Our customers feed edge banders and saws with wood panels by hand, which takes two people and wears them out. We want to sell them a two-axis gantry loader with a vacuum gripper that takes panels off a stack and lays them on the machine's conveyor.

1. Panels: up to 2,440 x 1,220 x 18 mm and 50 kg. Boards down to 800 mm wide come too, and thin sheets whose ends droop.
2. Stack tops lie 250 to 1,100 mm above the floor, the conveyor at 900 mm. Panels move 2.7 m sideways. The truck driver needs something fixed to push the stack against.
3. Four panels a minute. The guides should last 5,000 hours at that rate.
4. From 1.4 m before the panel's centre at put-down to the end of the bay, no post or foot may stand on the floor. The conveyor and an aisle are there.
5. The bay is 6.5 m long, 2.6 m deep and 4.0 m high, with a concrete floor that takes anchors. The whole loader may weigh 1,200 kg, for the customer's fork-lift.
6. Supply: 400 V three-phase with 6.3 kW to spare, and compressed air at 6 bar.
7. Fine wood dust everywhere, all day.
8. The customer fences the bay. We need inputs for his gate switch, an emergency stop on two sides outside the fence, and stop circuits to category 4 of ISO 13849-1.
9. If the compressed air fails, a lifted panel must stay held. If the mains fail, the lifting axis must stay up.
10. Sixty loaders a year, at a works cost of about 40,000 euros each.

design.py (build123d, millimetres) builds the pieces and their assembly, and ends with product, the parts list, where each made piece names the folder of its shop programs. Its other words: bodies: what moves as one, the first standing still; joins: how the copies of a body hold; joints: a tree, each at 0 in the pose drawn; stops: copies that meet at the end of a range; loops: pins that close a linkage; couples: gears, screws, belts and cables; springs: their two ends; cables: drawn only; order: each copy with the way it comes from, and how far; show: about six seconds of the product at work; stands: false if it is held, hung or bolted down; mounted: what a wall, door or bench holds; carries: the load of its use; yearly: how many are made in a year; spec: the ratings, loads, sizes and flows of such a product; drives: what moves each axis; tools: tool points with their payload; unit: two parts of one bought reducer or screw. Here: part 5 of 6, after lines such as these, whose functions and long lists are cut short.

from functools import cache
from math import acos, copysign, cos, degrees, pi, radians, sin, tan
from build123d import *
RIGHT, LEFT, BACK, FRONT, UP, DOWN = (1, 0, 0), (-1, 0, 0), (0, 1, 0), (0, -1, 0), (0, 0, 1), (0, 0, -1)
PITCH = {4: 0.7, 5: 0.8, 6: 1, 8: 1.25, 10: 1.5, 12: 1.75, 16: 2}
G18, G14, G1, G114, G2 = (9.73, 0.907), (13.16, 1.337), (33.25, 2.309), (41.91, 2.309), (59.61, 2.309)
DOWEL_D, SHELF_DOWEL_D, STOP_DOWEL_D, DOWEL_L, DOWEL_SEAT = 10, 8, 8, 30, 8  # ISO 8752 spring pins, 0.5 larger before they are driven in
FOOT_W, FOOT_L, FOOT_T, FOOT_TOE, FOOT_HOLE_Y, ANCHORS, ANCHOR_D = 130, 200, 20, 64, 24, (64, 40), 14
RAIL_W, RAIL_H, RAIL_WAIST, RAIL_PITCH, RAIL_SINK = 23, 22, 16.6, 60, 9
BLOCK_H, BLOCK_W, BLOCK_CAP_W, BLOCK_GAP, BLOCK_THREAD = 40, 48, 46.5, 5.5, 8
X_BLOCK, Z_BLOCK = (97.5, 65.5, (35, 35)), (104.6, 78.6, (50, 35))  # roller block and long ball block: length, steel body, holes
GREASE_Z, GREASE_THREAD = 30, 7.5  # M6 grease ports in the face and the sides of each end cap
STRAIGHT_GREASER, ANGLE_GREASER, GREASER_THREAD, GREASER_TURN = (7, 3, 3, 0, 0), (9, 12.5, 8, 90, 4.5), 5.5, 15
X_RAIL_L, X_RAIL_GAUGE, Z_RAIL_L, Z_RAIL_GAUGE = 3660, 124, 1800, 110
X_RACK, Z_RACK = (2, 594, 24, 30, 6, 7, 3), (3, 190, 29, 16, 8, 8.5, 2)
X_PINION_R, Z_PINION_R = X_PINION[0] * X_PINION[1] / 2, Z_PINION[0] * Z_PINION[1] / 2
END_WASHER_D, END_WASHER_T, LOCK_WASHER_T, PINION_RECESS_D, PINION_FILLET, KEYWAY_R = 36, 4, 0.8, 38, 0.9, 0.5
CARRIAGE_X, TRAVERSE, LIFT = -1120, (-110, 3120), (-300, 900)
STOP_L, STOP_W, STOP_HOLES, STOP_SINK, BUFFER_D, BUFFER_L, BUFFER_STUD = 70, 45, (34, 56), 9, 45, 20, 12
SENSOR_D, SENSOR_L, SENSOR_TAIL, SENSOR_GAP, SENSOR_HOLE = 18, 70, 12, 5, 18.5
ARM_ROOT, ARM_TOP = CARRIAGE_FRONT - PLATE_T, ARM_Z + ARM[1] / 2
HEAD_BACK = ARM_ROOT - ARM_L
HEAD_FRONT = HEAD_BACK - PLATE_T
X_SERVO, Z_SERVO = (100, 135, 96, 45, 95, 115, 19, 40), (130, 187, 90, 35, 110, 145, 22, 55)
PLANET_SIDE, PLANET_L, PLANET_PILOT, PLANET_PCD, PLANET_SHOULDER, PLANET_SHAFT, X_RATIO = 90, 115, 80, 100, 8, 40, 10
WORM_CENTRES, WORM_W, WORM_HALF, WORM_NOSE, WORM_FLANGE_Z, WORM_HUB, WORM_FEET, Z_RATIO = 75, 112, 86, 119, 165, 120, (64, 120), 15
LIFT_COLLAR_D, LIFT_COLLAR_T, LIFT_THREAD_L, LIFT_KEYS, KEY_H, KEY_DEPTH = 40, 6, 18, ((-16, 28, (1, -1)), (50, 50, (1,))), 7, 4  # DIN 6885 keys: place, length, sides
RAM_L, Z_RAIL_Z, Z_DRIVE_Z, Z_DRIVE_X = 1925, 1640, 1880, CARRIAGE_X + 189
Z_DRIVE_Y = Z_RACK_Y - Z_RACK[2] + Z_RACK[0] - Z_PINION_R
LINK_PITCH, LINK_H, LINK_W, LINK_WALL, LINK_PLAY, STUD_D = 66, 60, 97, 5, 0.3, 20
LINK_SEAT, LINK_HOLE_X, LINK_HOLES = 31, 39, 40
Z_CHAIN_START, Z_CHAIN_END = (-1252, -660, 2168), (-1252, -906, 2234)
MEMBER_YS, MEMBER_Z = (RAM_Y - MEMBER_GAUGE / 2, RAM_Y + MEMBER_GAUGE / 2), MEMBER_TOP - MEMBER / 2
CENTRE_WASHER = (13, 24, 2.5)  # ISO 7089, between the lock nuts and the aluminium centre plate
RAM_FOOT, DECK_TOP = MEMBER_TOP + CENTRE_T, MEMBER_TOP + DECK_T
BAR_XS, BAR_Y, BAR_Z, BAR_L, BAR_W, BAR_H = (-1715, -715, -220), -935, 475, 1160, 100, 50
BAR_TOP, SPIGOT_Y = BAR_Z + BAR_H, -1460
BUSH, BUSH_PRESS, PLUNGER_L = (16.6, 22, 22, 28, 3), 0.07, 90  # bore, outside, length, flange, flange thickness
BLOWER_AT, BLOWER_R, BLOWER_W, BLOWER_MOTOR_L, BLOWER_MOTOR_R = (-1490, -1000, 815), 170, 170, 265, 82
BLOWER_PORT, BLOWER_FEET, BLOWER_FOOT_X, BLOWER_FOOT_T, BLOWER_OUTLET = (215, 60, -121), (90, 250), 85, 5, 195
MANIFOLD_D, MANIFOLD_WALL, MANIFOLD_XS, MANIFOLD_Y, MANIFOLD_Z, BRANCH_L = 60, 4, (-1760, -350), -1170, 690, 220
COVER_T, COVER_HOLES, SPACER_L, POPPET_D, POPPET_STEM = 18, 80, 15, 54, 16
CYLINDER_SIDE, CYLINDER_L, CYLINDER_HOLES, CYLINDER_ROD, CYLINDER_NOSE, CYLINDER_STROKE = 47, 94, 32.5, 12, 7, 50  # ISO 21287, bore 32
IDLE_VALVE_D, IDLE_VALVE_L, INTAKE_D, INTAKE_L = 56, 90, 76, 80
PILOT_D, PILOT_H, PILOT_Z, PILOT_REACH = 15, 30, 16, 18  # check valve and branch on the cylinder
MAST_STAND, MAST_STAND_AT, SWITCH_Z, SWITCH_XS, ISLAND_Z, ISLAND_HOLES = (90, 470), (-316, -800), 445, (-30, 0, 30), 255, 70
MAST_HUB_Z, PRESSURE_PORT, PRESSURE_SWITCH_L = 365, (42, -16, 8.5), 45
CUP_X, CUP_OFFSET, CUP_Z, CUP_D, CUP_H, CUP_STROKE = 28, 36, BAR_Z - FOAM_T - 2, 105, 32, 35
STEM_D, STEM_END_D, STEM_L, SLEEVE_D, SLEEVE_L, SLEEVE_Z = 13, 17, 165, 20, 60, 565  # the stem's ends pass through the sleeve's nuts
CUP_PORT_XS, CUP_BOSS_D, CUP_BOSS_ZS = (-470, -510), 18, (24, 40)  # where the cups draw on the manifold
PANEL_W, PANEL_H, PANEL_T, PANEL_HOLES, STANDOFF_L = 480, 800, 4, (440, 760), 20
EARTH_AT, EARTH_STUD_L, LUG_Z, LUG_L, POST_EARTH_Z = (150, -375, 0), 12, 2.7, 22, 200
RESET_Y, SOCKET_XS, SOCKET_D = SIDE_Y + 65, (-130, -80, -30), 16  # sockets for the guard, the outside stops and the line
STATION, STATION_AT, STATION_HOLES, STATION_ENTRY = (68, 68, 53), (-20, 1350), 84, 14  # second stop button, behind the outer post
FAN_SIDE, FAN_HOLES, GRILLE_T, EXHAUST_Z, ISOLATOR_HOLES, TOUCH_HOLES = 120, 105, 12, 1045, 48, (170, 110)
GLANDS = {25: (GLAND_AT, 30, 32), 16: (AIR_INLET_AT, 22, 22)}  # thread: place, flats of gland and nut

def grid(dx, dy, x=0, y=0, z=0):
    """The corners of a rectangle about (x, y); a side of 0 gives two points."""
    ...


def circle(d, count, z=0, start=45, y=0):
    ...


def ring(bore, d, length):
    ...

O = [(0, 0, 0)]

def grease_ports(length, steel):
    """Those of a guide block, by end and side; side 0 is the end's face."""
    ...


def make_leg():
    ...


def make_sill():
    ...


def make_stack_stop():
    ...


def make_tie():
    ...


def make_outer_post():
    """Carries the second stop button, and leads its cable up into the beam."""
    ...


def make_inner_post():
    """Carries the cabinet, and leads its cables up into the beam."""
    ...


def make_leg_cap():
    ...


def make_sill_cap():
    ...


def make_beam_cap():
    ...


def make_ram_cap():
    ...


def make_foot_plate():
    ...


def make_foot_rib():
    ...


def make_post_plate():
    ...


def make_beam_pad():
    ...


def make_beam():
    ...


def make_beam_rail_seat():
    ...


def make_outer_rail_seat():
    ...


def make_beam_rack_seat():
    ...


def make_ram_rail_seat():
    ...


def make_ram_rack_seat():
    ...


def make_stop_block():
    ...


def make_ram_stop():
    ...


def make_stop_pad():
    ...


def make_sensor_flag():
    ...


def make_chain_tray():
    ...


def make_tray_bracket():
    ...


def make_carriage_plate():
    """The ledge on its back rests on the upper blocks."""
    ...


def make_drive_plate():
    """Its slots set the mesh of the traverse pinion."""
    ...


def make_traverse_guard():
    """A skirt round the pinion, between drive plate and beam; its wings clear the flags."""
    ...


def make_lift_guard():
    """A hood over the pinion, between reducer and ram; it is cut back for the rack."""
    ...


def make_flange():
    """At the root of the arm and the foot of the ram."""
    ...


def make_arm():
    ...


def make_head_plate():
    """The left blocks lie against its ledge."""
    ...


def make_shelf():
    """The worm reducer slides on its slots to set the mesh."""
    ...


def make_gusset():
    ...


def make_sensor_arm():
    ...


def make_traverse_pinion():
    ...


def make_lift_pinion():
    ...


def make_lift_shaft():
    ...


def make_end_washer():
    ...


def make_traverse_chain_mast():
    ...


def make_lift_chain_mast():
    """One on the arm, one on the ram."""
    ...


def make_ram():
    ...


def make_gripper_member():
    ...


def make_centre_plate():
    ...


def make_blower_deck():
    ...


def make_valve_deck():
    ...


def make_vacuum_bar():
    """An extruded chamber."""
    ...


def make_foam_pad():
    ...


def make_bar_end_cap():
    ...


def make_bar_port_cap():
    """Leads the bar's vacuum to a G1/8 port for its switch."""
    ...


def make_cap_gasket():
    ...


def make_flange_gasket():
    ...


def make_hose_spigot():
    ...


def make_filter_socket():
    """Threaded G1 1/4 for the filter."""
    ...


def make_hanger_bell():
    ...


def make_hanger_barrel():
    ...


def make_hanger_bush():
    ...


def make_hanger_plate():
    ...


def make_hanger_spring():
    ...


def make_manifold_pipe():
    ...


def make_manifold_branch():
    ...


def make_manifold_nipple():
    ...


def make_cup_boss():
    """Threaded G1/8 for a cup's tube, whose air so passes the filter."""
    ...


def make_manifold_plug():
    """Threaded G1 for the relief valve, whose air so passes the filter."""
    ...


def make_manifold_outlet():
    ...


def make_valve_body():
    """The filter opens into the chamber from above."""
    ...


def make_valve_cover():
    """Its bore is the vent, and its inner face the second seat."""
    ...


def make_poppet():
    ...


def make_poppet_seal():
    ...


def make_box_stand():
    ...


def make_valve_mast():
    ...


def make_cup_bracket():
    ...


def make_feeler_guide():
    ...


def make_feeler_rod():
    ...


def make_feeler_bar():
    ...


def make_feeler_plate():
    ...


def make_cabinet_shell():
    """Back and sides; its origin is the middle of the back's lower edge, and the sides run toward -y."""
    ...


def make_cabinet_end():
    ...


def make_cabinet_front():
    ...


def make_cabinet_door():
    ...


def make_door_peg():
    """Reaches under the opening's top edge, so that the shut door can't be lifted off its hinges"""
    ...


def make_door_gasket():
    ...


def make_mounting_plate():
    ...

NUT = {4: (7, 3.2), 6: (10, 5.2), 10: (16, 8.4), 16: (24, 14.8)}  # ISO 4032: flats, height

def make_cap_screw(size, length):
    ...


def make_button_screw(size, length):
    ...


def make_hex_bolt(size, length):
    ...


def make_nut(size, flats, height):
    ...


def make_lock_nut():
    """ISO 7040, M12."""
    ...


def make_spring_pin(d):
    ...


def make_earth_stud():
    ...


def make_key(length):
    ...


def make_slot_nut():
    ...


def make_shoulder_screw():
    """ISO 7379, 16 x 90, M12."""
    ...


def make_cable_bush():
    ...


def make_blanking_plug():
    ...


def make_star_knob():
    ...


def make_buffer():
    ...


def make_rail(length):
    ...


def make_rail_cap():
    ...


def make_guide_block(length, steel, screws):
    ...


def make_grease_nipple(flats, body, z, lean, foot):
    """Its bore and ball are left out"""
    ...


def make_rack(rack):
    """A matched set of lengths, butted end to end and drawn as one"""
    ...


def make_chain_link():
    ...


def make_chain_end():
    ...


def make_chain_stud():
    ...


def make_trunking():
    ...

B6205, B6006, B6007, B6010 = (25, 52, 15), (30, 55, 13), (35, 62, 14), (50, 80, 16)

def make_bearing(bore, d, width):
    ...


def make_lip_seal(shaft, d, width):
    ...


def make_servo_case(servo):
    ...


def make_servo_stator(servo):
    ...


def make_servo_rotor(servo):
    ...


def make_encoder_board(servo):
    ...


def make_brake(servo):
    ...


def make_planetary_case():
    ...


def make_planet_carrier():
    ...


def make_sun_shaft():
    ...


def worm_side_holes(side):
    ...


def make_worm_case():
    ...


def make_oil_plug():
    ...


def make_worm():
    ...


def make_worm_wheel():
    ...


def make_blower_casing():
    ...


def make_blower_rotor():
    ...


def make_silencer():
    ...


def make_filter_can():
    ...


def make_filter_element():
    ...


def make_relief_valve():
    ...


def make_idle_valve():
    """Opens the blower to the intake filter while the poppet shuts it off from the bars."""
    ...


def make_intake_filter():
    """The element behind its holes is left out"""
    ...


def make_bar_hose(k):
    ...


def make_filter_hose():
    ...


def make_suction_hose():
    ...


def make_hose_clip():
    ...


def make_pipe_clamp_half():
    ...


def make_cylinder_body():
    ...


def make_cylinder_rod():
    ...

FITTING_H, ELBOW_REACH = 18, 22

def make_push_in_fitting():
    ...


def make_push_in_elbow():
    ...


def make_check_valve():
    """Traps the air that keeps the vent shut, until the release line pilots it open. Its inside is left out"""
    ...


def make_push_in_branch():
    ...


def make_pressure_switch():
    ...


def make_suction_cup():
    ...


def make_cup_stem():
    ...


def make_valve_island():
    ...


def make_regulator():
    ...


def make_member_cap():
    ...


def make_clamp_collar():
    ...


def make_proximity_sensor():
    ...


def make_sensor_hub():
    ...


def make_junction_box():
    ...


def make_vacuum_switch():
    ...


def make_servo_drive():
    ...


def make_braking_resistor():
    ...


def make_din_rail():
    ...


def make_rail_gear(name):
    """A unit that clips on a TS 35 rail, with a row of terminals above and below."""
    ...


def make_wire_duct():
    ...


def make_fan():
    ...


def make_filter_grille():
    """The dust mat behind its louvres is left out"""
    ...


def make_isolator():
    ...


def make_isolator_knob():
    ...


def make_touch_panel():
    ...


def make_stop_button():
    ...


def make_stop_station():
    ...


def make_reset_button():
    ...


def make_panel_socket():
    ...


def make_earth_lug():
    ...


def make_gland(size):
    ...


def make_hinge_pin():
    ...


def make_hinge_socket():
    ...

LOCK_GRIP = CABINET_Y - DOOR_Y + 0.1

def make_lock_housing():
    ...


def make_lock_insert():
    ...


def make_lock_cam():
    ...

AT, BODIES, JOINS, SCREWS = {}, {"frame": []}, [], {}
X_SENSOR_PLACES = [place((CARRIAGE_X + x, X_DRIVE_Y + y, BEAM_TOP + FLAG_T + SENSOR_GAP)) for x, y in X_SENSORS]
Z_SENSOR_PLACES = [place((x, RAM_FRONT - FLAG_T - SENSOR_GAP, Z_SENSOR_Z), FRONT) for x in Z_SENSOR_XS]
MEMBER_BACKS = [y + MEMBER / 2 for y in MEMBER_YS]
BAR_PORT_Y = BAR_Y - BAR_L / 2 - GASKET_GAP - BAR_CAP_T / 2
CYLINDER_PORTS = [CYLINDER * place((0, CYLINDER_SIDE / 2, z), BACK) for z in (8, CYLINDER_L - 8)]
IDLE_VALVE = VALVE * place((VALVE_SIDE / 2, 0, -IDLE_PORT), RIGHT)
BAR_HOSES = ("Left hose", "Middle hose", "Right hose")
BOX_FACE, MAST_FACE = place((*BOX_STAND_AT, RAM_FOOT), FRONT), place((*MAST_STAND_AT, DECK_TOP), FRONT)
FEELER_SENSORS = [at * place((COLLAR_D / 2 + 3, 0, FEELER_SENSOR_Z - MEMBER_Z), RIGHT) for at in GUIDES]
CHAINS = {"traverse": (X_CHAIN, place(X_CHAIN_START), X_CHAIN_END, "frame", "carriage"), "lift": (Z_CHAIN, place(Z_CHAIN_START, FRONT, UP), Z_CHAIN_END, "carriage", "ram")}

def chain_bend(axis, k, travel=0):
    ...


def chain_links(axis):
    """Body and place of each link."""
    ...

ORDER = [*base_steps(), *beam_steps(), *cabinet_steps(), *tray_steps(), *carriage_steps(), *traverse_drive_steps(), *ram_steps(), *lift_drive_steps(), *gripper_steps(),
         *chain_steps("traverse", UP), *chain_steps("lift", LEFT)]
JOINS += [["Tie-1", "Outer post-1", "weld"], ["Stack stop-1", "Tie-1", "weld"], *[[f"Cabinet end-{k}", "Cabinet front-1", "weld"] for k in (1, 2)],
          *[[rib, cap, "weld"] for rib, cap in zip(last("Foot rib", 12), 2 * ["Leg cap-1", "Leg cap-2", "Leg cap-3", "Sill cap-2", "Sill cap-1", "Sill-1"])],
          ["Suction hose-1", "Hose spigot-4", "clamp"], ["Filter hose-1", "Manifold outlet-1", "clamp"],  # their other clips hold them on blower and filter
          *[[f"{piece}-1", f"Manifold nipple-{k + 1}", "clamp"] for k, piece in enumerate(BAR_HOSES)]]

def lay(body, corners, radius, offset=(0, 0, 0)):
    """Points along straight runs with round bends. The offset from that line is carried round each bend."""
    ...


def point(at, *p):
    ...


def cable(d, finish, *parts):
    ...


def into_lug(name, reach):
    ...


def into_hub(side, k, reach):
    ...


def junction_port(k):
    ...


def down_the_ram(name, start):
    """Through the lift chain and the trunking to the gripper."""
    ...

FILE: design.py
def branch_cables():
    black, cables = "black rubber", []
    for at, (side, k, reach) in zip(X_SENSOR_PLACES, ((-1, 3, 30), (1, 2, 46), (-1, 2, 40))):
        x, y, z = point(at, 0, 0, SENSOR_L + SENSOR_TAIL)
        lane, _, low = into_hub(side, k, reach)[0]
        cables.append(cable(4, black, lay("carriage", [(x, y, z), (x, y, z + 26), (x, y - 60, z - 10), (x, ARM_ROOT - 15, z - 10), (lane, ARM_ROOT - 45, low), *into_hub(side, k, reach)], 14)))
    for k, at in enumerate(Z_SENSOR_PLACES):
        x, y, z = point(at, 0, 0, SENSOR_L + SENSOR_TAIL)
        front, top, side = Z_DRIVE_Y - WORM_NOSE - 8, Z_DRIVE_Z + WORM_HALF + 8 + 6 * k, Z_DRIVE_X + WORM_W / 2 + 2
        lane, _, low = into_hub(1, k, 30 + 8 * k)[0]
        cables.append(cable(5, black, lay("carriage", [(x, y, z), (x, y - 26 + 8 * k, z), (-1090, y - 26 + 8 * k, z + 10), (-1070, y + 22, z + 12), (-1000, y + 22, z + 16), (-1012 - 8 * k, y + 22, Z_DRIVE_Z),
                                                       (-995, front, top), (side, front, top), (side, Z_DRIVE_Y, top), (side - 10, HEAD_FRONT - 15, 2026), (side - 20, HEAD_BACK + 25, 2026),
                                                       (lane, HEAD_BACK + 130, low), *into_hub(1, k, 30 + 8 * k)], 16)))
    cables.append(cable(9, black, *down_the_ram("signal", [*into_hub(-1, 0, 35)[::-1], (CARRIAGE_X - 60, Z_CHAIN_START[1], ARM_TOP + 12)])))
    cables.append(cable(5, "green plastic", *down_the_ram("earth", [*into_lug("arm to ram", 40)[::-1], (CARRIAGE_X - 40, Z_CHAIN_START[1] + 25, 2020)])))
    (fx, fy, fz), (jx, jy, jz) = point(FEELER_SENSORS[0], 0, 0, SENSOR_L + SENSOR_TAIL), junction_port(0)
    cables.append(cable(4, black, lay("ram", [(fx, fy, fz), (fx + 40, fy, fz), (fx + 80, MEMBER_YS[0] + 16, fz), (jx - 60, MEMBER_YS[0] + 16, fz), (jx - 60, MEMBER_YS[0] + 45, 745),
                                              (jx - 60, jy, 745), (jx, jy, 745), (jx, jy, jz)], 20)))
    return cables

def air_tubes():
    black, tubes = "black plastic", []
    for k, x in enumerate(BAR_XS):
        (sx, sy, sz), y, z = point(MAST_FACE, SWITCH_XS[k], SWITCH_Z - 13, 18), MEMBER_YS[0] + 25, DECK_TOP + 35 + 8 * k
        lane = -285 + 8 * k
        tubes.append(cable(6, black, lay(f"bar {k + 1}", [(x, BAR_PORT_Y, BAR_TOP + FITTING_H), (x, BAR_PORT_Y, BAR_TOP + 50)], 0),
                           lay("ram", [(x, BAR_PORT_Y, 630), (x, BAR_PORT_Y, 680), (x + 38, SPIGOT_Y - 20, 745), (x + 45, y - 90, 745), (x + (45 if k < 2 else 30), y, z), (lane, y, z),
                                       (lane, y + 5, 745), (lane, -990, 755), (sx + 8, -885, 790), (sx + 8, -885, 990), (sx, sy, sz - 40), (sx, sy, sz)], 40)))
    for k, at in enumerate(CYLINDER_PORTS):
        (x, y, z), (ix, iy, iz) = point(at, 0, 0, PILOT_H), point(MAST_FACE, -11, ISLAND_Z - 30, 24 + 12 * k)
        tubes.append(cable(6, black, lay("ram", [(x, y, z), (x, y, z + 35), (ix, iy, z + 45), (ix, iy, iz)], 22)))
    check, branch = CYLINDER_PORTS
    tubes.append(cable(6, black, lay("ram", [point(branch, 0, PILOT_REACH, PILOT_Z), point(check, 0, -PILOT_REACH, PILOT_Z)], 0)))
    (x, y, z), (ix, iy, iz) = point(branch, PILOT_REACH, 0, PILOT_Z), point(IDLE_VALVE, 0, IDLE_VALVE_D / 2 + 12, IDLE_VALVE_L / 2)
    tubes.append(cable(6, black, lay("ram", [(x, y, z), (x, y + 35, z), (x - 70, iy, iz), (ix, iy, iz)], 25)))
    for k, (port, y) in enumerate(zip(CUP_PORT_XS, MEMBER_BACKS)):
        top, lane = MANIFOLD_Z + CUP_BOSS_ZS[1] + FITTING_H, 15 * k - 1095
        cup_top = CUP_Z + CUP_H + STEM_L + FITTING_H
        tubes.append(cable(6, black, lay("ram", [(port, MANIFOLD_Y, top), (port, MANIFOLD_Y, 795), (port, lane, 795), (-150, lane, 795), (-150, y + 24, 705), (-85, y + 24, 705)], 25),
                           lay(f"cup {k + 1}", [(CUP_X - ELBOW_REACH - 15, y + CUP_OFFSET, cup_top), (CUP_X - ELBOW_REACH, y + CUP_OFFSET, cup_top)], 0)))
    return tubes


# ---------------------------------------------------------------- lists for the product

def thread(size, points, way, depth, male=False):
    d, pitch = size if isinstance(size, tuple) else (size, PITCH[size])
    return [{"male": male, "d": d, "pitch": pitch, "from": list(p), "to": list(Vector(p) + Vector(way) * depth)} for p in points]


def made(material, finish, *names, **more):
    return {name: {"folder": name.lower().replace(" ", "_"), "material": material, "finish": finish, **more} for name in names}


def bought(name, material, finish, grams, threads=None):
    return {"bought": name, "material": material, "finish": finish, "grams": grams, **({"threads": threads} if threads else {})}


def servo_pieces(axis, name, grams):
    return {f"{axis} servo case": bought(name, "aluminium", "#1c1c1e paint", grams[0]), f"{axis} servo stator": bought(name, "copper", "copper", grams[1]),
            f"{axis} servo rotor": bought(name, "steel", "steel", grams[2]), f"{axis} servo bearing": bought(name, "bearing steel", "steel", 128),
            f"{axis} encoder": bought(name, "FR4", "green plastic", 30), f"{axis} brake": bought(name, "steel", "steel", grams[3])}


def slide(name, on, moves, at, axis, span, **more):
    return {"name": name, "type": "slide", "on": on, "moves": moves, "at": list(at), "axis": list(axis), "range": list(span), **more}


def hinge(name, on, moves, at, axis, **more):
    return {"name": name, "type": "hinge", "on": on, "moves": moves, "at": list(at), "axis": list(axis), **more}


LINK_BENDS = (-8, 33)
TRAY_BENDS = (-2, 15)
CHAIN_SLACK = 2  # play that the last links take up


def chain_joints(axis):
    links = chain_links(axis)
    return [hinge(body, links[k - 1][0], body, at.position, -at.y_axis.direction,
                  **({"range": list(TRAY_BENDS), "holds_by": "load"} if links[k - 1][0] == "frame" else {"range": [round(a - chain_bend(axis, k), 2) for a in LINK_BENDS], "limp": True}))
            for k, (body, at) in enumerate(links) if "link" in body]


def chain_loop(axis):
    (before, _), (body, at) = chain_links(axis)[-2:]
    return {"between": [before, body], "at": list(at.position), "axis": list(at.y_axis.direction)}


def pose(axis, pitches, free=8):
    travel = pitches * LINK_PITCH
    return {axis: travel, **{f"{axis} link {k}": round(chain_bend(axis, k, travel - CHAIN_SLACK) - chain_bend(axis, k), 4) for k in range(1, CHAINS[axis][0][0] - 1 - free)}}


def run(axis, start, end, speed):
    way = 1 if end > start else -1
    return [{"move": pose(axis, n), "seconds": round(LINK_PITCH / speed, 3), "steady": True} for n in range(start + way, end + way, way)]


def copies(piece, places):
    return [at * piece for at in places]


if __name__ == "__main__":
    assembly = Compound(children=[
        *copies(make_sill(), AT["Sill"]),  # Sill
        *copies(make_sill_cap(), AT["Sill cap"]),  # Sill cap
        *copies(make_leg(), AT["Leg"]),  # Leg
        *copies(make_leg_cap(), AT["Leg cap"]),  # Leg cap
        *copies(make_foot_plate(), AT["Foot plate"]),  # Foot plate
        *copies(make_foot_rib(), AT["Foot rib"]),  # Foot rib
        *copies(make_inner_post(), AT["Inner post"]),  # Inner post
        *copies(make_outer_post(), AT["Outer post"]),  # Outer post
        *copies(make_tie(), AT["Tie"]),  # Tie
        *copies(make_stack_stop(), AT["Stack stop"]),  # Stack stop
        *copies(make_post_plate(), AT["Post plate"]),  # Post plate
        *copies(make_nut(16, *NUT[16]), AT["Nut M16"]),  # Nut M16
        *copies(make_hex_bolt(16, 100), AT["Hex bolt M16x100"]),  # Hex bolt M16x100
        *copies(make_beam(), AT["Beam"]),  # Beam
        *copies(make_beam_cap(), AT["Beam cap"]),  # Beam cap
        *copies(make_beam_pad(), AT["Beam pad"]),  # Beam pad
        *copies(make_beam_rail_seat(), AT["Beam rail seat"]),  # Beam rail seat
        *copies(make_outer_rail_seat(), AT["Outer rail seat"]),  # Outer rail seat
        *copies(make_beam_rack_seat(), AT["Beam rack seat"]),  # Beam rack seat
        *copies(make_cable_bush(), AT["Cable bush"]),  # Cable bush
        *copies(make_cap_screw(12, 30), AT["Cap screw M12x30"]),  # Cap screw M12x30
        *copies(make_spring_pin(DOWEL_D), AT["Spring pin 10"]),  # Spring pin 10
        *copies(make_blanking_plug(), AT["Blanking plug"]),  # Blanking plug
        *copies(make_rail(X_RAIL_L), AT["Traverse rail"]),  # Traverse rail
        *copies(make_cap_screw(6, 20), AT["Cap screw M6x20"]),  # Cap screw M6x20
        *copies(make_rail_cap(), AT["Rail cap"]),  # Rail cap
        *copies(make_rack(X_RACK), AT["Traverse rack"]),  # Traverse rack
        *copies(make_spring_pin(X_RACK[4]), AT["Spring pin 6"]),  # Spring pin 6
        *copies(make_cap_screw(6, 25), AT["Cap screw M6x25"]),  # Cap screw M6x25
        *copies(make_sensor_flag(), AT["Sensor flag"]),  # Sensor flag
        *copies(make_button_screw(4, 12), AT["Button screw M4x12"]),  # Button screw M4x12
        *copies(make_guide_block(*X_BLOCK), AT["Traverse block"]),  # Traverse block
        *copies(make_grease_nipple(*STRAIGHT_GREASER), AT["Grease nipple"]),  # Grease nipple
        *copies(make_grease_nipple(*ANGLE_GREASER), AT["Angle grease nipple"]),  # Angle grease nipple
        *copies(make_stop_block(), AT["Stop block"]),  # Stop block
        *copies(make_cap_screw(8, 45), AT["Cap screw M8x45"]),  # Cap screw M8x45
        *copies(make_buffer(), AT["Buffer"]),  # Buffer
        *copies(make_cabinet_end(), AT["Cabinet end"]),  # Cabinet end
        *copies(make_cabinet_shell(), AT["Cabinet shell"]),  # Cabinet shell
        *copies(make_cabinet_front(), AT["Cabinet front"]),  # Cabinet front
        *copies(make_hinge_pin(), AT["Hinge pin"]),  # Hinge pin
        *copies(make_earth_stud(), AT["Earth stud"]),  # Earth stud
        *copies(ring(6.4, 12, 1.6), AT["Washer M6"]),  # Washer M6
        *copies(make_earth_lug(), AT["Earth lug"]),  # Earth lug
        *copies(ring(6.4, 11, 0.7), AT["Toothed washer M6"]),  # Toothed washer M6
        *copies(make_nut(6, *NUT[6]), AT["Nut M6"]),  # Nut M6
        *copies(make_button_screw(6, 12), AT["Button screw M6x12"]),  # Button screw M6x12
        *copies(make_button_screw(8, 12), AT["Button screw M8x12"]),  # Button screw M8x12
        *copies(make_fan(), AT["Fan"]),  # Fan
        *copies(make_filter_grille(), AT["Filter grille"]),  # Filter grille
        *copies(make_button_screw(4, 20), AT["Button screw M4x20"]),  # Button screw M4x20
        *copies(make_nut(4, *NUT[4]), AT["Nut M4"]),  # Nut M4
        *copies(make_isolator(), AT["Isolator"]),  # Isolator
        *copies(make_button_screw(4, 8), AT["Button screw M4x8"]),  # Button screw M4x8
        *copies(make_isolator_knob(), AT["Isolator knob"]),  # Isolator knob
        *copies(make_touch_panel(), AT["Touch panel"]),  # Touch panel
        *copies(make_stop_button(), AT["Stop button"]),  # Stop button
        *copies(make_nut(22, 27, 5), AT["Panel nut"]),  # Panel nut
        *copies(make_reset_button(), AT["Reset button"]),  # Reset button
        *copies(make_panel_socket(), AT["Panel socket"]),  # Panel socket
        *copies(make_stop_station(), AT["Stop station"]),  # Stop station
        *copies(make_regulator(), AT["Filter regulator"]),  # Filter regulator
        *copies(make_button_screw(6, 10), AT["Button screw M6x10"]),  # Button screw M6x10
        *copies(make_gland(25), AT["Gland M25"]),  # Gland M25
        *copies(make_nut(25, GLANDS[25][2], 6), AT["Gland nut M25"]),  # Gland nut M25
        *copies(make_gland(16), AT["Gland M16"]),  # Gland M16
        *copies(make_nut(16, GLANDS[16][2], 6), AT["Gland nut M16"]),  # Gland nut M16
        *copies(make_nut(6, 10, STANDOFF_L), AT["Standoff"]),  # Standoff
        *copies(make_mounting_plate(), AT["Mounting plate"]),  # Mounting plate
        *copies(make_din_rail(), AT["DIN rail"]),  # DIN rail
        *copies(make_button_screw(4, 6), AT["Button screw M4x6"]),  # Button screw M4x6
        *copies(make_wire_duct(), AT["Wire duct"]),  # Wire duct
        *copies(make_rail_gear("Main breaker"), AT["Main breaker"]),  # Main breaker
        *copies(make_rail_gear("Power supply"), AT["Power supply"]),  # Power supply
        *copies(make_rail_gear("Contactor"), AT["Contactor"]),  # Contactor
        *copies(make_rail_gear("Safety relay"), AT["Safety relay"]),  # Safety relay
        *copies(make_rail_gear("Guard relay"), AT["Guard relay"]),  # Guard relay
        *copies(make_rail_gear("Supply breaker"), AT["Supply breaker"]),  # Supply breaker
        *copies(make_rail_gear("Drive breaker"), AT["Drive breaker"]),  # Drive breaker
        *copies(make_rail_gear("Circuit protector"), AT["Circuit protector"]),  # Circuit protector
        *copies(make_rail_gear("Motor protector"), AT["Motor protector"]),  # Motor protector
        *copies(make_rail_gear("PLC"), AT["PLC"]),  # PLC
        *copies(make_rail_gear("Terminal strip"), AT["Terminal strip"]),  # Terminal strip
        *copies(make_servo_drive(), AT["Servo drive"]),  # Servo drive
        *copies(make_braking_resistor(), AT["Braking resistor"]),  # Braking resistor
        *copies(make_door_gasket(), AT["Door gasket"]),  # Door gasket
        *copies(make_cabinet_door(), AT["Cabinet door"]),  # Cabinet door
        *copies(make_hinge_socket(), AT["Hinge socket"]),  # Hinge socket
        *copies(make_door_peg(), AT["Door peg"]),  # Door peg
        *copies(make_lock_housing(), AT["Lock housing"]),  # Lock housing
        *copies(make_lock_insert(), AT["Lock insert"]),  # Lock insert
        *copies(make_lock_cam(), AT["Lock cam"]),  # Lock cam
        *copies(make_chain_tray(), AT["Chain tray"]),  # Chain tray
        *copies(make_tray_bracket(), AT["Tray bracket"]),  # Tray bracket
        *copies(make_carriage_plate(), AT["Carriage plate"]),  # Carriage plate
        *copies(make_cap_screw(8, 50), AT["Cap screw M8x50"]),  # Cap screw M8x50
        *copies(make_flange(), AT["Flange"]),  # Flange
        *copies(make_arm(), AT["Arm"]),  # Arm
        *copies(make_head_plate(), AT["Head plate"]),  # Head plate
        *copies(make_cap_screw(12, 40), AT["Cap screw M12x40"]),  # Cap screw M12x40
        *copies(make_sensor_hub(), AT["Sensor hub"]),  # Sensor hub
        *copies(make_cap_screw(4, 25), AT["Cap screw M4x25"]),  # Cap screw M4x25
        *copies(make_drive_plate(), AT["Drive plate"]),  # Drive plate
        *copies(make_planetary_case(), AT["Planetary case"]),  # Planetary case
        *copies(make_planet_carrier(), AT["Planet carrier"]),  # Planet carrier
        *copies(make_sun_shaft(), AT["Sun shaft"]),  # Sun shaft
        *copies(make_bearing(*B6205), AT["Carrier bearing"]),  # Carrier bearing
        *copies(make_bearing(*B6006), AT["Sun bearing"]),  # Sun bearing
        *copies(make_lip_seal(25, 40, 7), AT["Carrier seal"]),  # Carrier seal
        *copies(make_traverse_pinion(), AT["Traverse pinion"]),  # Traverse pinion
        *copies(make_end_washer(), AT["End washer"]),  # End washer
        *copies(ring(8.4, 15, LOCK_WASHER_T), AT["Toothed washer M8"]),  # Toothed washer M8
        *copies(make_button_screw(8, 20), AT["Button screw M8x20"]),  # Button screw M8x20
        *copies(make_proximity_sensor(), AT["Proximity sensor"]),  # Proximity sensor
        *copies(make_nut(SENSOR_D, 24, 4), AT["Sensor nut"]),  # Sensor nut
        *copies(make_servo_case(X_SERVO), AT["Traverse servo case"]),  # Traverse servo case
        *copies(make_servo_rotor(X_SERVO), AT["Traverse servo rotor"]),  # Traverse servo rotor
        *copies(make_servo_stator(X_SERVO), AT["Traverse servo stator"]),  # Traverse servo stator
        *copies(make_bearing(*B6205), AT["Traverse servo bearing"]),  # Traverse servo bearing
        *copies(make_encoder_board(X_SERVO), AT["Traverse encoder"]),  # Traverse encoder
        *copies(make_brake(X_SERVO), AT["Traverse brake"]),  # Traverse brake
        *copies(make_cap_screw(8, 25), AT["Cap screw M8x25"]),  # Cap screw M8x25
        *copies(ring(8.4, 16, 1.6), AT["Washer M8"]),  # Washer M8
        *copies(make_cap_screw(8, 40), AT["Cap screw M8x40"]),  # Cap screw M8x40
        *copies(make_traverse_guard(), AT["Traverse guard"]),  # Traverse guard
        *copies(make_button_screw(5, 12), AT["Button screw M5x12"]),  # Button screw M5x12
        *copies(make_traverse_chain_mast(), AT["Traverse chain mast"]),  # Traverse chain mast
        *copies(make_cap_screw(8, 20), AT["Cap screw M8x20"]),  # Cap screw M8x20
        *copies(make_ram(), AT["Ram"]),  # Ram
        *copies(make_ram_cap(), AT["Ram cap"]),  # Ram cap
        *copies(make_ram_rail_seat(), AT["Ram rail seat"]),  # Ram rail seat
        *copies(make_ram_rack_seat(), AT["Ram rack seat"]),  # Ram rack seat
        *copies(make_stop_pad(), AT["Stop pad"]),  # Stop pad
        *copies(make_rail(Z_RAIL_L), AT["Lift rail"]),  # Lift rail
        *copies(make_rack(Z_RACK), AT["Lift rack"]),  # Lift rack
        *copies(make_cap_screw(8, 30), AT["Cap screw M8x30"]),  # Cap screw M8x30
        *copies(make_guide_block(*Z_BLOCK), AT["Lift block"]),  # Lift block
        *copies(make_ram_stop(), AT["Ram stop"]),  # Ram stop
        *copies(make_lift_chain_mast(), AT["Lift chain mast"]),  # Lift chain mast
        *copies(make_trunking(), AT["Trunking"]),  # Trunking
        *copies(make_shelf(), AT["Shelf"]),  # Shelf
        *copies(make_gusset(), AT["Gusset"]),  # Gusset
        *copies(make_cap_screw(8, 35), AT["Cap screw M8x35"]),  # Cap screw M8x35
        *copies(make_spring_pin(SHELF_DOWEL_D), AT["Spring pin 8"]),  # Spring pin 8
        *copies(make_lift_shaft(), AT["Lift shaft"]),  # Lift shaft
        *copies(make_key(LIFT_KEYS[0][1]), AT["Key 8x7x28"]),  # Key 8x7x28
        *copies(make_key(LIFT_KEYS[1][1]), AT["Key 8x7x50"]),  # Key 8x7x50
        *copies(make_lift_pinion(), AT["Lift pinion"]),  # Lift pinion
        *copies(make_worm_case(), AT["Worm case"]),  # Worm case
        *copies(make_worm_wheel(), AT["Worm wheel"]),  # Worm wheel
        *copies(make_worm(), AT["Worm"]),  # Worm
        *copies(make_bearing(*B6010), AT["Wheel bearing"]),  # Wheel bearing
        *copies(make_lip_seal(50, 72, 8), AT["Wheel seal"]),  # Wheel seal
        *copies(make_bearing(*B6205), AT["Lower worm bearing"]),  # Lower worm bearing
        *copies(make_bearing(*B6007), AT["Upper worm bearing"]),  # Upper worm bearing
        *copies(make_lip_seal(35, 52, 7), AT["Worm seal"]),  # Worm seal
        *copies(make_oil_plug(), AT["Oil plug"]),  # Oil plug
        *copies(make_lift_guard(), AT["Lift guard"]),  # Lift guard
        *copies(make_servo_case(Z_SERVO), AT["Lift servo case"]),  # Lift servo case
        *copies(make_servo_rotor(Z_SERVO), AT["Lift servo rotor"]),  # Lift servo rotor
        *copies(make_servo_stator(Z_SERVO), AT["Lift servo stator"]),  # Lift servo stator
        *copies(make_bearing(*B6205), AT["Lift servo bearing"]),  # Lift servo bearing
        *copies(make_encoder_board(Z_SERVO), AT["Lift encoder"]),  # Lift encoder
        *copies(make_brake(Z_SERVO), AT["Lift brake"]),  # Lift brake
        *copies(ring(10.5, 20, 2), AT["Washer M10"]),  # Washer M10
        *copies(make_cap_screw(10, 30), AT["Cap screw M10x30"]),  # Cap screw M10x30
        *copies(make_nut(10, *NUT[10]), AT["Nut M10"]),  # Nut M10
        *copies(make_hex_bolt(10, 70), AT["Hex bolt M10x70"]),  # Hex bolt M10x70
        *copies(make_sensor_arm(), AT["Sensor arm"]),  # Sensor arm
        *copies(make_cap_screw(6, 16), AT["Cap screw M6x16"]),  # Cap screw M6x16
        *copies(make_gripper_member(), AT["Gripper member"]),  # Gripper member
        *copies(make_slot_nut(), AT["Slot nut"]),  # Slot nut
        *copies(make_member_cap(), AT["Member cap"]),  # Member cap
        *copies(make_centre_plate(), AT["Centre plate"]),  # Centre plate
        *copies(make_blower_deck(), AT["Blower deck"]),  # Blower deck
        *copies(make_valve_deck(), AT["Valve deck"]),  # Valve deck
        *copies(make_vacuum_bar(), AT["Vacuum bar"]),  # Vacuum bar
        *copies(make_foam_pad(), AT["Foam pad"]),  # Foam pad
        *copies(make_cap_gasket(), AT["Cap gasket"]),  # Cap gasket
        *copies(make_bar_port_cap(), AT["Bar port cap"]),  # Bar port cap
        *copies(make_cap_screw(5, 25), AT["Cap screw M5x25"]),  # Cap screw M5x25
        *copies(make_bar_end_cap(), AT["Bar end cap"]),  # Bar end cap
        *copies(make_push_in_fitting(), AT["Push-in fitting"]),  # Push-in fitting
        *copies(make_flange_gasket(), AT["Flange gasket"]),  # Flange gasket
        *copies(make_hose_spigot(), AT["Hose spigot"]),  # Hose spigot
        *copies(make_cap_screw(5, 16), AT["Cap screw M5x16"]),  # Cap screw M5x16
        *copies(make_hanger_bell(), AT["Hanger bell"]),  # Hanger bell
        *copies(make_hanger_spring(), AT["Hanger spring"]),  # Hanger spring
        *copies(make_hanger_plate(), AT["Hanger plate"]),  # Hanger plate
        *copies(make_hanger_barrel(), AT["Hanger barrel"]),  # Hanger barrel
        *copies(make_cap_screw(5, 20), AT["Cap screw M5x20"]),  # Cap screw M5x20
        *copies(make_hanger_bush(), AT["Hanger bush"]),  # Hanger bush
        *copies(make_shoulder_screw(), AT["Shoulder screw"]),  # Shoulder screw
        *copies(make_star_knob(), AT["Star knob"]),  # Star knob
        *copies(make_box_stand(), AT["Box stand"]),  # Box stand
        *copies(make_junction_box(), AT["Junction box"]),  # Junction box
        *copies(make_valve_mast(), AT["Valve mast"]),  # Valve mast
        *copies(make_vacuum_switch(), AT["Vacuum switch"]),  # Vacuum switch
        *copies(make_valve_island(), AT["Valve island"]),  # Valve island
        *copies(make_pressure_switch(), AT["Pressure switch"]),  # Pressure switch
        *copies(make_cap_screw(6, 35), AT["Cap screw M6x35"]),  # Cap screw M6x35
        *copies(make_cap_screw(6, 30), AT["Cap screw M6x30"]),  # Cap screw M6x30
        *copies(make_cup_bracket(), AT["Cup bracket"]),  # Cup bracket
        *copies(ring(STEM_D + 0.1, SLEEVE_D, SLEEVE_L), AT["Cup sleeve"]),  # Cup sleeve
        *copies(make_cup_stem(), AT["Cup stem"]),  # Cup stem
        *copies(make_nut(SLEEVE_D, 27, 6), AT["Sleeve nut"]),  # Sleeve nut
        *copies(make_suction_cup(), AT["Suction cup"]),  # Suction cup
        *copies(make_push_in_elbow(), AT["Push-in elbow"]),  # Push-in elbow
        *copies(make_feeler_guide(), AT["Feeler guide"]),  # Feeler guide
        *copies(make_cap_screw(6, 50), AT["Cap screw M6x50"]),  # Cap screw M6x50
        *copies(make_feeler_rod(), AT["Feeler rod"]),  # Feeler rod
        *copies(make_clamp_collar(), AT["Clamp collar"]),  # Clamp collar
        *copies(make_feeler_bar(), AT["Feeler bar"]),  # Feeler bar
        *copies(make_feeler_plate(), AT["Feeler plate"]),  # Feeler plate
        *copies(make_cap_screw(12, 55), AT["Cap screw M12x55"]),  # Cap screw M12x55
        *copies(ring(*CENTRE_WASHER), AT["Washer M12"]),  # Washer M12
        *copies(make_lock_nut(), AT["Lock nut M12"]),  # Lock nut M12
        *copies(make_pipe_clamp_half(), AT["Pipe clamp half"]),  # Pipe clamp half
        *copies(make_manifold_pipe(), AT["Manifold pipe"]),  # Manifold pipe
        *copies(make_manifold_branch(), AT["Manifold branch"]),  # Manifold branch
        *copies(make_manifold_plug(), AT["Manifold plug"]),  # Manifold plug
        *copies(make_manifold_outlet(), AT["Manifold outlet"]),  # Manifold outlet
        *copies(make_manifold_nipple(), AT["Manifold nipple"]),  # Manifold nipple
        *copies(make_cup_boss(), AT["Cup boss"]),  # Cup boss
        *copies(make_cap_screw(6, 100), AT["Cap screw M6x100"]),  # Cap screw M6x100
        *copies(make_blower_casing(), AT["Blower casing"]),  # Blower casing
        *copies(make_blower_rotor(), AT["Blower rotor"]),  # Blower rotor
        *copies(ring(71, 130, 170), AT["Blower stator"]),  # Blower stator
        *copies(make_bearing(*B6205), AT["Blower bearing"]),  # Blower bearing
        *copies(make_cap_screw(8, 16), AT["Cap screw M8x16"]),  # Cap screw M8x16
        *copies(make_silencer(), AT["Silencer"]),  # Silencer
        *copies(make_suction_hose(), AT["Suction hose"]),  # Suction hose
        *copies(make_hose_clip(), AT["Hose clip"]),  # Hose clip
        *copies(make_valve_body(), AT["Valve body"]),  # Valve body
        *copies(make_valve_cover(), AT["Valve cover"]),  # Valve cover
        *copies(ring(5.3, 10, SPACER_L), AT["Spacer"]),  # Spacer
        *copies(make_cylinder_body(), AT["Cylinder body"]),  # Cylinder body
        *copies(make_cylinder_rod(), AT["Cylinder rod"]),  # Cylinder rod
        *copies(make_cap_screw(5, 120), AT["Cap screw M5x120"]),  # Cap screw M5x120
        *copies(make_poppet(), AT["Poppet"]),  # Poppet
        *copies(make_poppet_seal(), AT["Poppet seal"]),  # Poppet seal
        *copies(make_cap_screw(8, 55), AT["Cap screw M8x55"]),  # Cap screw M8x55
        *copies(make_filter_socket(), AT["Filter socket"]),  # Filter socket
        *copies(make_relief_valve(), AT["Relief valve"]),  # Relief valve
        *copies(make_check_valve(), AT["Check valve"]),  # Check valve
        *copies(make_push_in_branch(), AT["Push-in branch"]),  # Push-in branch
        *copies(make_idle_valve(), AT["Idle valve"]),  # Idle valve
        *copies(make_intake_filter(), AT["Intake filter"]),  # Intake filter
        *copies(make_filter_can(), AT["Filter can"]),  # Filter can
        *copies(make_filter_element(), AT["Filter element"]),  # Filter element
        *copies(make_filter_hose(), AT["Filter hose"]),  # Filter hose
        *copies(make_bar_hose(0), AT["Left hose"]),  # Left hose
        *copies(make_bar_hose(1), AT["Middle hose"]),  # Middle hose
        *copies(make_bar_hose(2), AT["Right hose"]),  # Right hose
        *copies(make_chain_end(), AT["Chain end"]),  # Chain end
        *copies(make_chain_link(), AT["Chain link"]),  # Chain link
        *copies(make_chain_stud(), AT["Chain stud"]),  # Chain stud
        *copies(make_button_screw(6, 14), AT["Button screw M6x14"]),  # Button screw M6x14
    ])

WHITE, BLUE, TEAL, SILVER, DARK = "#dcdcdc paint", "#12729e paint", "#0f3a48 paint", "#b4b4b6 paint", "#2a2a2c paint"
X_GUIDE = f"profile rail and roller carriage 25, standard, {X_RAIL_L} long, holes at {RAIL_PITCH}, 29.2 kN for 100 km"
Z_GUIDE = f"profile rail and carriage 25, long, {Z_RAIL_L} long, 32.7 kN"
PLANETARY = f"planetary reducer size 90, {X_RATIO}:1, 90 N m, 6000 rpm at most"
WORM_UNIT = f"worm reducer size 75, {Z_RATIO}:1, 150 N m at 3000 rpm, tapped feet, oil filled"
BLOWER_UNIT = "side channel blower with motor 400 V 1.5 kW, 200 m3/h, -20 kPa, outlet G2, inlet with hose tail 40"
CHAIN = "energy chain 45 x 75, pitch 66, with shelves, dividers and end links"
AIR_CYLINDER, AIR_FILTER = "double-acting pneumatic cylinder, bore 32, stroke 50", "vacuum filter G1 1/4, 10 micron paper element"
PLUNGER, LOCK, HINGE = "spring plunger for suction cups M20 x 1.5, stroke 35", "quarter-turn cabinet lock, square key", "lift-off pin hinge for welding, pin 7, 60 long"
HOSE, ISOLATOR = "suction hose 40 x 5, spiral reinforced, cut to length", "main switch 3-pole 400 V 32 A"
X_TORQUE, Z_TORQUE, X_EFFICIENCY, Z_EFFICIENCY, OVERLOAD, SERVO_RPM = 4.8, 9.5, 0.93, 0.8, 2.5, 3000
X_RPM = 4300  # above its rated speed the traverse servo gives its rated power; the force is that at full speed
WORM_TORQUE = 150  # the lift drive limits its current to what the worm reducer bears
X_FORCE = 1000 * X_TORQUE * SERVO_RPM / X_RPM * X_RATIO * X_EFFICIENCY / X_PINION_R
Z_FORCE, Z_PEAK = 1000 * Z_TORQUE * Z_RATIO * Z_EFFICIENCY / Z_PINION_R, 1000 * WORM_TORQUE / Z_PINION_R
X_SPEED, Z_SPEED = X_RPM / X_RATIO * pi * X_PINION_R / 30, SERVO_RPM / Z_RATIO * pi * Z_PINION_R / 30
PAYLOAD = 50

product = {
    "name": "Two-axis cantilever gantry loader with vacuum gripper",
    "yearly": 60,
    "pieces": {
        **made("mild steel S235", WHITE, "Sill", "Sill cap", "Leg", "Leg cap", "Foot rib", "Inner post", "Outer post", "Tie", "Stack stop", "Post plate", "Beam", "Beam cap",
               "Beam pad", "Beam rail seat", "Outer rail seat", "Beam rack seat", "Chain tray", "Tray bracket", "Flange", "Arm", "Head plate", "Shelf", "Gusset", "Sensor arm", "Ram", "Ram cap",
               "Ram rail seat", "Ram rack seat", "Stop pad", "Traverse chain mast", "Traverse guard", "Lift guard", "Door peg"),
        **made("mild steel S235", WHITE, "Foot plate", threads=thread(16, [(0, FOOT_HOLE_Y, 0)], UP, FOOT_T)),
        **made("mild steel S235", DARK, "Lift chain mast"),
        **made("mild steel S235", "zinc steel", "Stop block", "Ram stop", "Sensor flag", "End washer", "Cup bracket", "Mounting plate"),
        **made("steel DC01", WHITE, "Cabinet shell", "Cabinet end", "Cabinet front", "Cabinet door"),
        **made("case-hardening steel 16MnCr5", "blackened steel", "Traverse pinion", "Lift pinion"),
        **made("alloy steel 42CrMo4", "blackened steel", "Lift shaft"),
        **made("aluminium 6061-T6", "aluminium", "Carriage plate", "Drive plate", "Centre plate", "Blower deck", "Valve deck", "Hose spigot", "Filter socket", "Manifold pipe",
               "Manifold branch", "Manifold nipple", "Cup boss", "Manifold plug", "Manifold outlet", "Valve body", "Valve cover", "Poppet", "Feeler guide", "Feeler plate",
               "Box stand", "Valve mast"),
        **made("aluminium 6063-T6", "aluminium", "Gripper member", "Vacuum bar"),
        **made("aluminium 6061-T6", BLUE, "Hanger plate", "Hanger barrel", "Hanger bell"),
        **made("aluminium 6061-T6", TEAL, "Bar end cap", "Bar port cap"),
        **made("aluminium 6061-T6", "#55565a paint", "Feeler bar"),
        **made("phosphor bronze", "bronze", "Hanger bush"),
        **made("spring steel", "steel", "Hanger spring"),
        **made("stainless steel 304", "stainless steel", "Feeler rod"),
        **made("foam", "black rubber", "Foam pad", "Door gasket"),  # closed-cell EPDM
        **made("rubber NBR", "black rubber", "Cap gasket", "Flange gasket", "Poppet seal"),
        **SCREWS,
        **{f"Nut M{size}": {"bought": f"ISO4032 M{size}", "finish": "blackened steel"} for size in NUT},
        **{f"Washer M{size}": {"bought": f"ISO7089 M{size}"} for size in (6, 8, 10, 12)},
        "Lock nut M12": {"bought": "ISO7040 M12", "finish": "zinc steel"},
        **{f"Toothed washer M{size}": bought(f"toothed lock washer DIN 6798 A {size}.4", "spring steel", "zinc steel", grams) for size, grams in ((6, 0.4), (8, 0.8))},
        **{f"Spring pin {d}": bought(f"slotted spring pin ISO 8752 {d} x {DOWEL_L}, heavy duty", "spring steel", "blackened steel", grams) for d, grams in ((X_RACK[4], 4), (SHELF_DOWEL_D, 7), (DOWEL_D, 11))},
        **{f"Key 8x7x{length}": bought(f"parallel key DIN 6885 A 8 x 7 x {length}", "steel C45", "steel", 0.42 * length) for _, length, _ in LIFT_KEYS},
        "Slot nut": bought("T-slot nut for profile, slot 8, M6, slide-in, steel", "mild steel", "zinc steel", 8, thread(6, [(0, 0, 1)], DOWN, 6)),
        "Shoulder screw": bought("shoulder screw 16 x 90, M12, ISO 7379, 12.9", "alloy steel", "steel", 190, thread(12, [(0, 0, -PLUNGER_L)], DOWN, 18, True)),
        "Cable bush": bought("cable bush for a 50 mm hole", "rubber", "black rubber", 8),
        "Blanking plug": bought("blanking plug for a 50 mm hole", "rubber", "black rubber", 35),
        "Star knob": bought("lobed clamping screw M8 with locking patch, grip 40", "PA6", "black plastic", 28, thread(8, O, DOWN, 16, True)),
        "Buffer": bought("polyurethane buffer 45 x 20, M8 stud", "rubber", "#c8682c plastic", 55, thread(8, O, DOWN, BUFFER_STUD, True)),
        "Spacer": bought("spacer sleeve 5.3 x 10 x 15", "aluminium", "aluminium", 2),
        "Clamp collar": bought("slit clamp collar, bore 12, with its screw", "mild steel", "zinc steel", 40),
        "Member cap": bought("end cap for profile 60 x 60, ribbed pegs", "PA6", "#38383a plastic", 18),
        "Traverse rail": bought(X_GUIDE, "bearing steel", "ground steel", 3.21 * X_RAIL_L),
        "Lift rail": bought(Z_GUIDE, "bearing steel", "ground steel", 3.21 * Z_RAIL_L),
        **{name: bought(guide, "bearing steel", "ground steel", grams, thread(6, grid(*block[2], z=BLOCK_H), DOWN, BLOCK_THREAD)
                        + [t for at in grease_ports(*block[:2]).values() for t in thread(6, [at.position], -at.z_axis.direction, GREASE_THREAD)])
           for name, guide, block, grams in (("Traverse block", X_GUIDE, X_BLOCK, 600), ("Lift block", Z_GUIDE, Z_BLOCK, 690))},

        "Grease nipple": bought("grease nipple M6, DIN 71412 A, straight", "mild steel", "zinc steel", 3.1, thread(6, O, DOWN, GREASER_THREAD, True)),
        "Angle grease nipple": bought("grease nipple M6, DIN 71412 C, 90 degrees", "mild steel", "zinc steel", 8.3, thread(6, O, DOWN, GREASER_THREAD, True)),
        "Rail cap": bought("hole cap C6 for profile rail", "acetal", "#2f8f6a plastic", 0.3),
        "Traverse rack": bought("rack set module 2, 24 x 24, three lengths of 1244, hardened", "steel C45", "blackened steel", 15150),
        "Lift rack": bought("rack set module 3, 29 x 29, two lengths of 895, hardened", "steel C45", "blackened steel", 10200),
        "Chain link": bought(CHAIN, "PA6-GF30", "#17170f plastic", 105),
        "Chain end": bought(CHAIN, "PA6-GF30", "#17170f plastic", 120, [t for s in (-1, 1) for t in thread(6, grid(0, LINK_HOLES, LINK_HOLE_X, 0, s * LINK_SEAT), (0, 0, -s), 9)]),
        "Chain stud": bought(CHAIN, "PA6", "#e8dc8a plastic", 4),
        "Trunking": bought("cable trunking 60 x 80, cut to length", "PVC", "black plastic", 850),
        **servo_pieces("Traverse", "AC servo motor 400 V 1.5 kW, 4.8 N m at 3000 rpm, 5000 rpm at most, flange 100, absolute encoder, brake 24 V 6 N m", (1300, 1700, 1200, 750)),
        **servo_pieces("Lift", "AC servo motor 400 V 3 kW, 9.5 N m, 3000 rpm, flange 130, absolute encoder, brake 24 V 12 N m", (2800, 4300, 2700, 1100)),
        "Planetary case": bought(PLANETARY, "aluminium", "aluminium", 1800, thread(6, circle(PLANET_PCD, 4), UP, 13) + thread(8, circle(X_SERVO[5], 4, PLANET_L), DOWN, 16)),
        "Planet carrier": bought(PLANETARY, "steel", "steel", 850, thread(8, [(0, 0, -PLANET_SHOULDER - PLANET_SHAFT)], UP, 19)),
        "Sun shaft": bought(PLANETARY, "steel", "steel", 320),
        "Carrier bearing": bought(PLANETARY, "bearing steel", "steel", 128),
        "Sun bearing": bought(PLANETARY, "bearing steel", "steel", 116),
        "Carrier seal": bought(PLANETARY, "rubber NBR", "black rubber", 8),
        "Worm case": bought(WORM_UNIT, "aluminium", SILVER, 4600, thread(10, grid(*WORM_FEET, z=-WORM_HALF), UP, 16) + thread(8, worm_side_holes(-1), RIGHT, 12)
                            + thread(8, circle(Z_SERVO[5], 4, WORM_FLANGE_Z, y=-WORM_CENTRES), DOWN, 14)),
        "Worm wheel": bought(WORM_UNIT, "bronze", "bronze", 2300),
        "Worm": bought(WORM_UNIT, "steel", "steel", 1300),
        "Wheel bearing": bought(WORM_UNIT, "bearing steel", "steel", 260),
        "Lower worm bearing": bought(WORM_UNIT, "bearing steel", "steel", 128),
        "Upper worm bearing": bought(WORM_UNIT, "bearing steel", "steel", 155),
        "Wheel seal": bought(WORM_UNIT, "rubber NBR", "black rubber", 22),
        "Worm seal": bought(WORM_UNIT, "rubber NBR", "black rubber", 12),
        "Oil plug": bought(WORM_UNIT, "PA6", "#38383a plastic", 14),
        "Blower casing": bought(BLOWER_UNIT, "aluminium", "#9c9c9e paint", 10500, thread(G2, [(0, BLOWER_OUTLET, -BLOWER_W / 2)], FRONT, 22)),
        "Blower rotor": bought(BLOWER_UNIT, "aluminium", "aluminium", 4500),
        "Blower stator": bought(BLOWER_UNIT, "copper", "copper", 5700),
        "Blower bearing": bought(BLOWER_UNIT, "bearing steel", "steel", 128),
        "Silencer": bought("exhaust silencer G2", "aluminium", "aluminium", 650, thread(G2, O, DOWN, 18, True)),
        "Filter can": bought(AIR_FILTER, "mild steel", "#808082 paint", 1100, thread(G114, O, DOWN, 18, True)),
        "Filter element": bought(AIR_FILTER, "card", "white plastic", 150),
        "Relief valve": bought("vacuum relief valve G1, set to -18 kPa", "aluminium", "aluminium", 220, thread(G1, O, DOWN, 16, True)),
        "Idle valve": bought("coaxial 2/2 vacuum valve G1, air piloted, spring shut, push-in 6", "aluminium", "aluminium", 480,
                             thread(G1, O, DOWN, 16, True) + thread(G1, [(0, 0, IDLE_VALVE_L)], DOWN, 20)),
        "Intake filter": bought("intake air filter G1, 10 micron", "mild steel", "#808082 paint", 300, thread(G1, O, DOWN, 16, True)),
        "Check valve": bought("pilot-operated pneumatic check valve G1/8, push-in 6, 10 bar", "brass", "nickel", 30, thread(G18, O, DOWN, 6, True)),
        "Push-in branch": bought("push-in pneumatic fitting G1/8, three ports for 6 mm tube, swivelling, 10 bar", "brass", "nickel", 32, thread(G18, O, DOWN, 6, True)),
        "Push-in elbow": bought("push-in pneumatic fitting G1/8, 6 mm tube, swivelling elbow, 10 bar", "brass", "black plastic", 16, thread(G18, O, DOWN, 6, True)),
        "Pressure switch": bought("air pressure switch G1/8, set to 4.5 bar, 24 V, M12 plug", "brass", "nickel", 45, thread(G18, O, DOWN, 6, True)),
        **{name: bought(HOSE, "TPE", "#a4a4a6 plastic", grams) for name, grams in zip((*BAR_HOSES, "Filter hose", "Suction hose"), (480, 470, 440, 360, 400))},
        "Hose clip": bought("worm-drive hose clip 40 to 60, DIN 3017", "stainless steel", "stainless steel", 25),
        "Pipe clamp half": bought("pipe clamp for 60 mm, DIN 3015", "PP", "grey plastic", 85),
        "Cylinder body": bought(AIR_CYLINDER, "aluminium", "aluminium", 349, thread(G18, [(0, CYLINDER_SIDE / 2, z) for z in (8, CYLINDER_L - 8)], FRONT, 7)),
        "Cylinder rod": bought(AIR_CYLINDER, "stainless steel", "stainless steel", 74, thread(8, [(0, 0, -CYLINDER_NOSE)], UP, 14)),
        "Push-in fitting": bought("push-in pneumatic fitting G1/8, 6 mm tube, straight, 10 bar", "brass", "nickel", 14, thread(G18, O, DOWN, 6, True)),
        "Suction cup": bought("vacuum suction cup 105 mm, nitrile, G1/4 male", "rubber NBR", "black rubber", 160, thread(G14, [(0, 0, CUP_H)], UP, 9, True)),
        "Cup sleeve": bought(PLUNGER, "brass", "nickel", 90, thread((SLEEVE_D, 1.5), O, UP, SLEEVE_L, True)),
        "Cup stem": bought(PLUNGER, "steel", "blackened steel", 230, thread(G14, O, UP, 11) + thread(G18, [(0, 0, STEM_L)], DOWN, 8)),
        "Sleeve nut": bought("lock nut M20 x 1.5", "brass", "nickel", 15, thread((SLEEVE_D, 1.5), O, UP, 6)),
        "Valve island": bought("valve island with a bistable 5/2 solenoid valve, 24 V DC 3 W, push-in ports", "aluminium", "aluminium", 320, thread(G18, [PRESSURE_PORT], LEFT, 8)),
        "Vacuum switch": bought("digital vacuum switch 24 V, push-in 6", "ABS", "#b8b8b8 plastic", 45),
        "Junction box": bought("junction box IP65 with terminals, one M12 and two M16 glands, 24 V", "PC", "#c4c4c4 plastic", 320),
        "Proximity sensor": bought("inductive proximity sensor M18, 8 mm, 24 V, M12 plug", "brass", "nickel", 60, thread((SENSOR_D, 1), O, UP, SENSOR_L, True)),
        "Sensor nut": bought("lock nut M18 x 1", "brass", "nickel", 7, thread((SENSOR_D, 1), O, UP, 4)),
        "Sensor hub": bought("sensor distribution box, 8 sockets M12, two of them 17-pole, 24 V", "PA6", "grey plastic", 180),
        "Filter regulator": bought("air filter regulator with gauge, 0.5 to 8 bar, push-in 8", "aluminium", "grey plastic", 380, thread(6, grid(30, 0), UP, 12)),
        "Servo drive": bought("servo drive 3 x 400 V 3 kW, 18 A peak, safe torque off, limit inputs, brake chopper, brake output", "PC", "light grey plastic", 2600),
        "Braking resistor": bought("braking resistor 60 ohm 300 W with thermal switch", "aluminium", "aluminium", 650),
        "Power supply": bought("power supply 400 V to 24 V 240 W, DIN rail", "aluminium", "aluminium", 650),
        "PLC": bought("PLC 24 V, 24 inputs, 16 outputs, two axes", "PC", "dark grey plastic", 550),
        "Safety relay": bought("safety relay 24 V, two channels, delayed contacts, category 4", "PC", "yellow plastic", 320),
        "Guard relay": bought("safety relay 24 V for a gate switch or light curtain, two channels, category 4", "PC", "yellow plastic", 190),
        "Supply breaker": bought("circuit breaker 2-pole 400 V 4 A", "PA6", "white plastic", 230),
        "Drive breaker": bought("circuit breaker 3-pole 400 V 10 A", "PA6", "white plastic", 340),
        "Circuit protector": bought("electronic circuit breaker 24 V DC, four channels of 1 to 4 A, DIN rail", "PC", "light grey plastic", 160),
        "Main breaker": bought("circuit breaker 4-pole 400 V 20 A", "PA6", "white plastic", 450),
        "Contactor": bought("contactor 3-pole 400 V 18 A, coil 24 V DC", "PA6", "dark grey plastic", 480),
        "Motor protector": bought("motor protection switch 400 V, 2.5 to 4 A", "PA6", "dark grey plastic", 280),
        "Terminal strip": bought("terminal blocks on two decks, 20 ways of 2.5 mm2 and 6 earth terminals of 6 mm2", "PA6", "grey plastic", 190),
        "DIN rail": bought("DIN rail TS 35 x 7.5", "mild steel", "zinc steel", 160),
        "Wire duct": bought("slotted wire duct 40 x 40", "PVC", "#6f8aa6 plastic", 120),
        "Fan": bought("axial fan 120 x 120 x 25, 24 V 4 W, with M4 inserts", "PBT", "black plastic", 170, thread(4, grid(FAN_HOLES, FAN_HOLES), UP, 12)),
        "Isolator": bought(ISOLATOR, "PA6", "black plastic", 170, thread(4, grid(ISOLATOR_HOLES, ISOLATOR_HOLES), UP, 12)),
        "Isolator knob": bought(ISOLATOR, "PA6", "red plastic", 18),
        "Touch panel": bought("touch panel 7 inch, 24 V 6 W", "PC", "dark grey plastic", 600, thread(4, grid(*TOUCH_HOLES), UP, 12)),
        "Stop button": bought("emergency stop button 22 mm, 40 mm head, twist release, 2 NC", "PA6", "red plastic", 56, thread((22, 1.5), O, DOWN, 14, True)),
        "Stop station": bought("box 68 x 68 for an emergency stop button, with lugs", "ABS", "yellow plastic", 110, thread((22, 1.5), [(0, 0, STATION[2])], DOWN, 16)),
        "Reset button": bought("industrial push button 22 mm, momentary, flush, 1 NO, round contact block", "PA6", "blue plastic", 40, thread((22, 1.5), O, DOWN, 14, True)),
        "Panel socket": bought("panel socket M12, 8-pole, keyed, 24 V 2 A, thread M16 x 1.5", "brass", "nickel", 22, thread((SOCKET_D, 1.5), O, DOWN, 10, True)),
        "Panel nut": bought("lock nut M22 x 1.5", "brass", "nickel", 9, thread((22, 1.5), O, UP, 5)),
        **{f"Gland M{size}": bought(f"cable gland M{size} x 1.5, nylon, IP68", "PA6", "light grey plastic", grams, thread((size, 1.5), O, DOWN, 10, True)) for size, grams in zip(GLANDS, (19, 8))},
        **{f"Gland nut M{size}": bought(f"lock nut M{size} x 1.5", "PA6", "light grey plastic", grams, thread((size, 1.5), O, UP, 6)) for size, grams in zip(GLANDS, (3, 1.5))},
        "Earth lug": bought("crimp ring lug for the earth wire, 6 mm2, M6", "copper", "tin", 2),
        "Earth stud": bought(f"weld stud M6 x {EARTH_STUD_L}, ISO 13918 PT, steel 4.8, copper plated", "mild steel S235", "copper", 2.4, thread(6, [(0, 0, 2)], UP, EARTH_STUD_L - 2, True)),
        "Filter grille": bought("filter grille with dust mat, for a 120 fan", "ABS", "light grey plastic", 60),
        "Standoff": bought("hexagon standoff M6 x 20, steel", "mild steel", "zinc steel", 9, thread(6, O, UP, STANDOFF_L)),
        "Hinge pin": bought(HINGE, "mild steel S235", WHITE, 32),
        "Hinge socket": bought(HINGE, "mild steel S235", WHITE, 19),
        "Lock housing": bought(LOCK, "zinc", "chrome", 35, thread((22, 1.5), O, DOWN, 18, True)),
        "Lock insert": bought(LOCK, "zinc", "chrome", 35, thread(6, [(0, 0, -LOCK_GRIP - 2.8)], UP, 13)),
        "Lock cam": bought(LOCK, "mild steel", "zinc steel", 24),
    },
    "bodies": BODIES,
    "joins": JOINS,
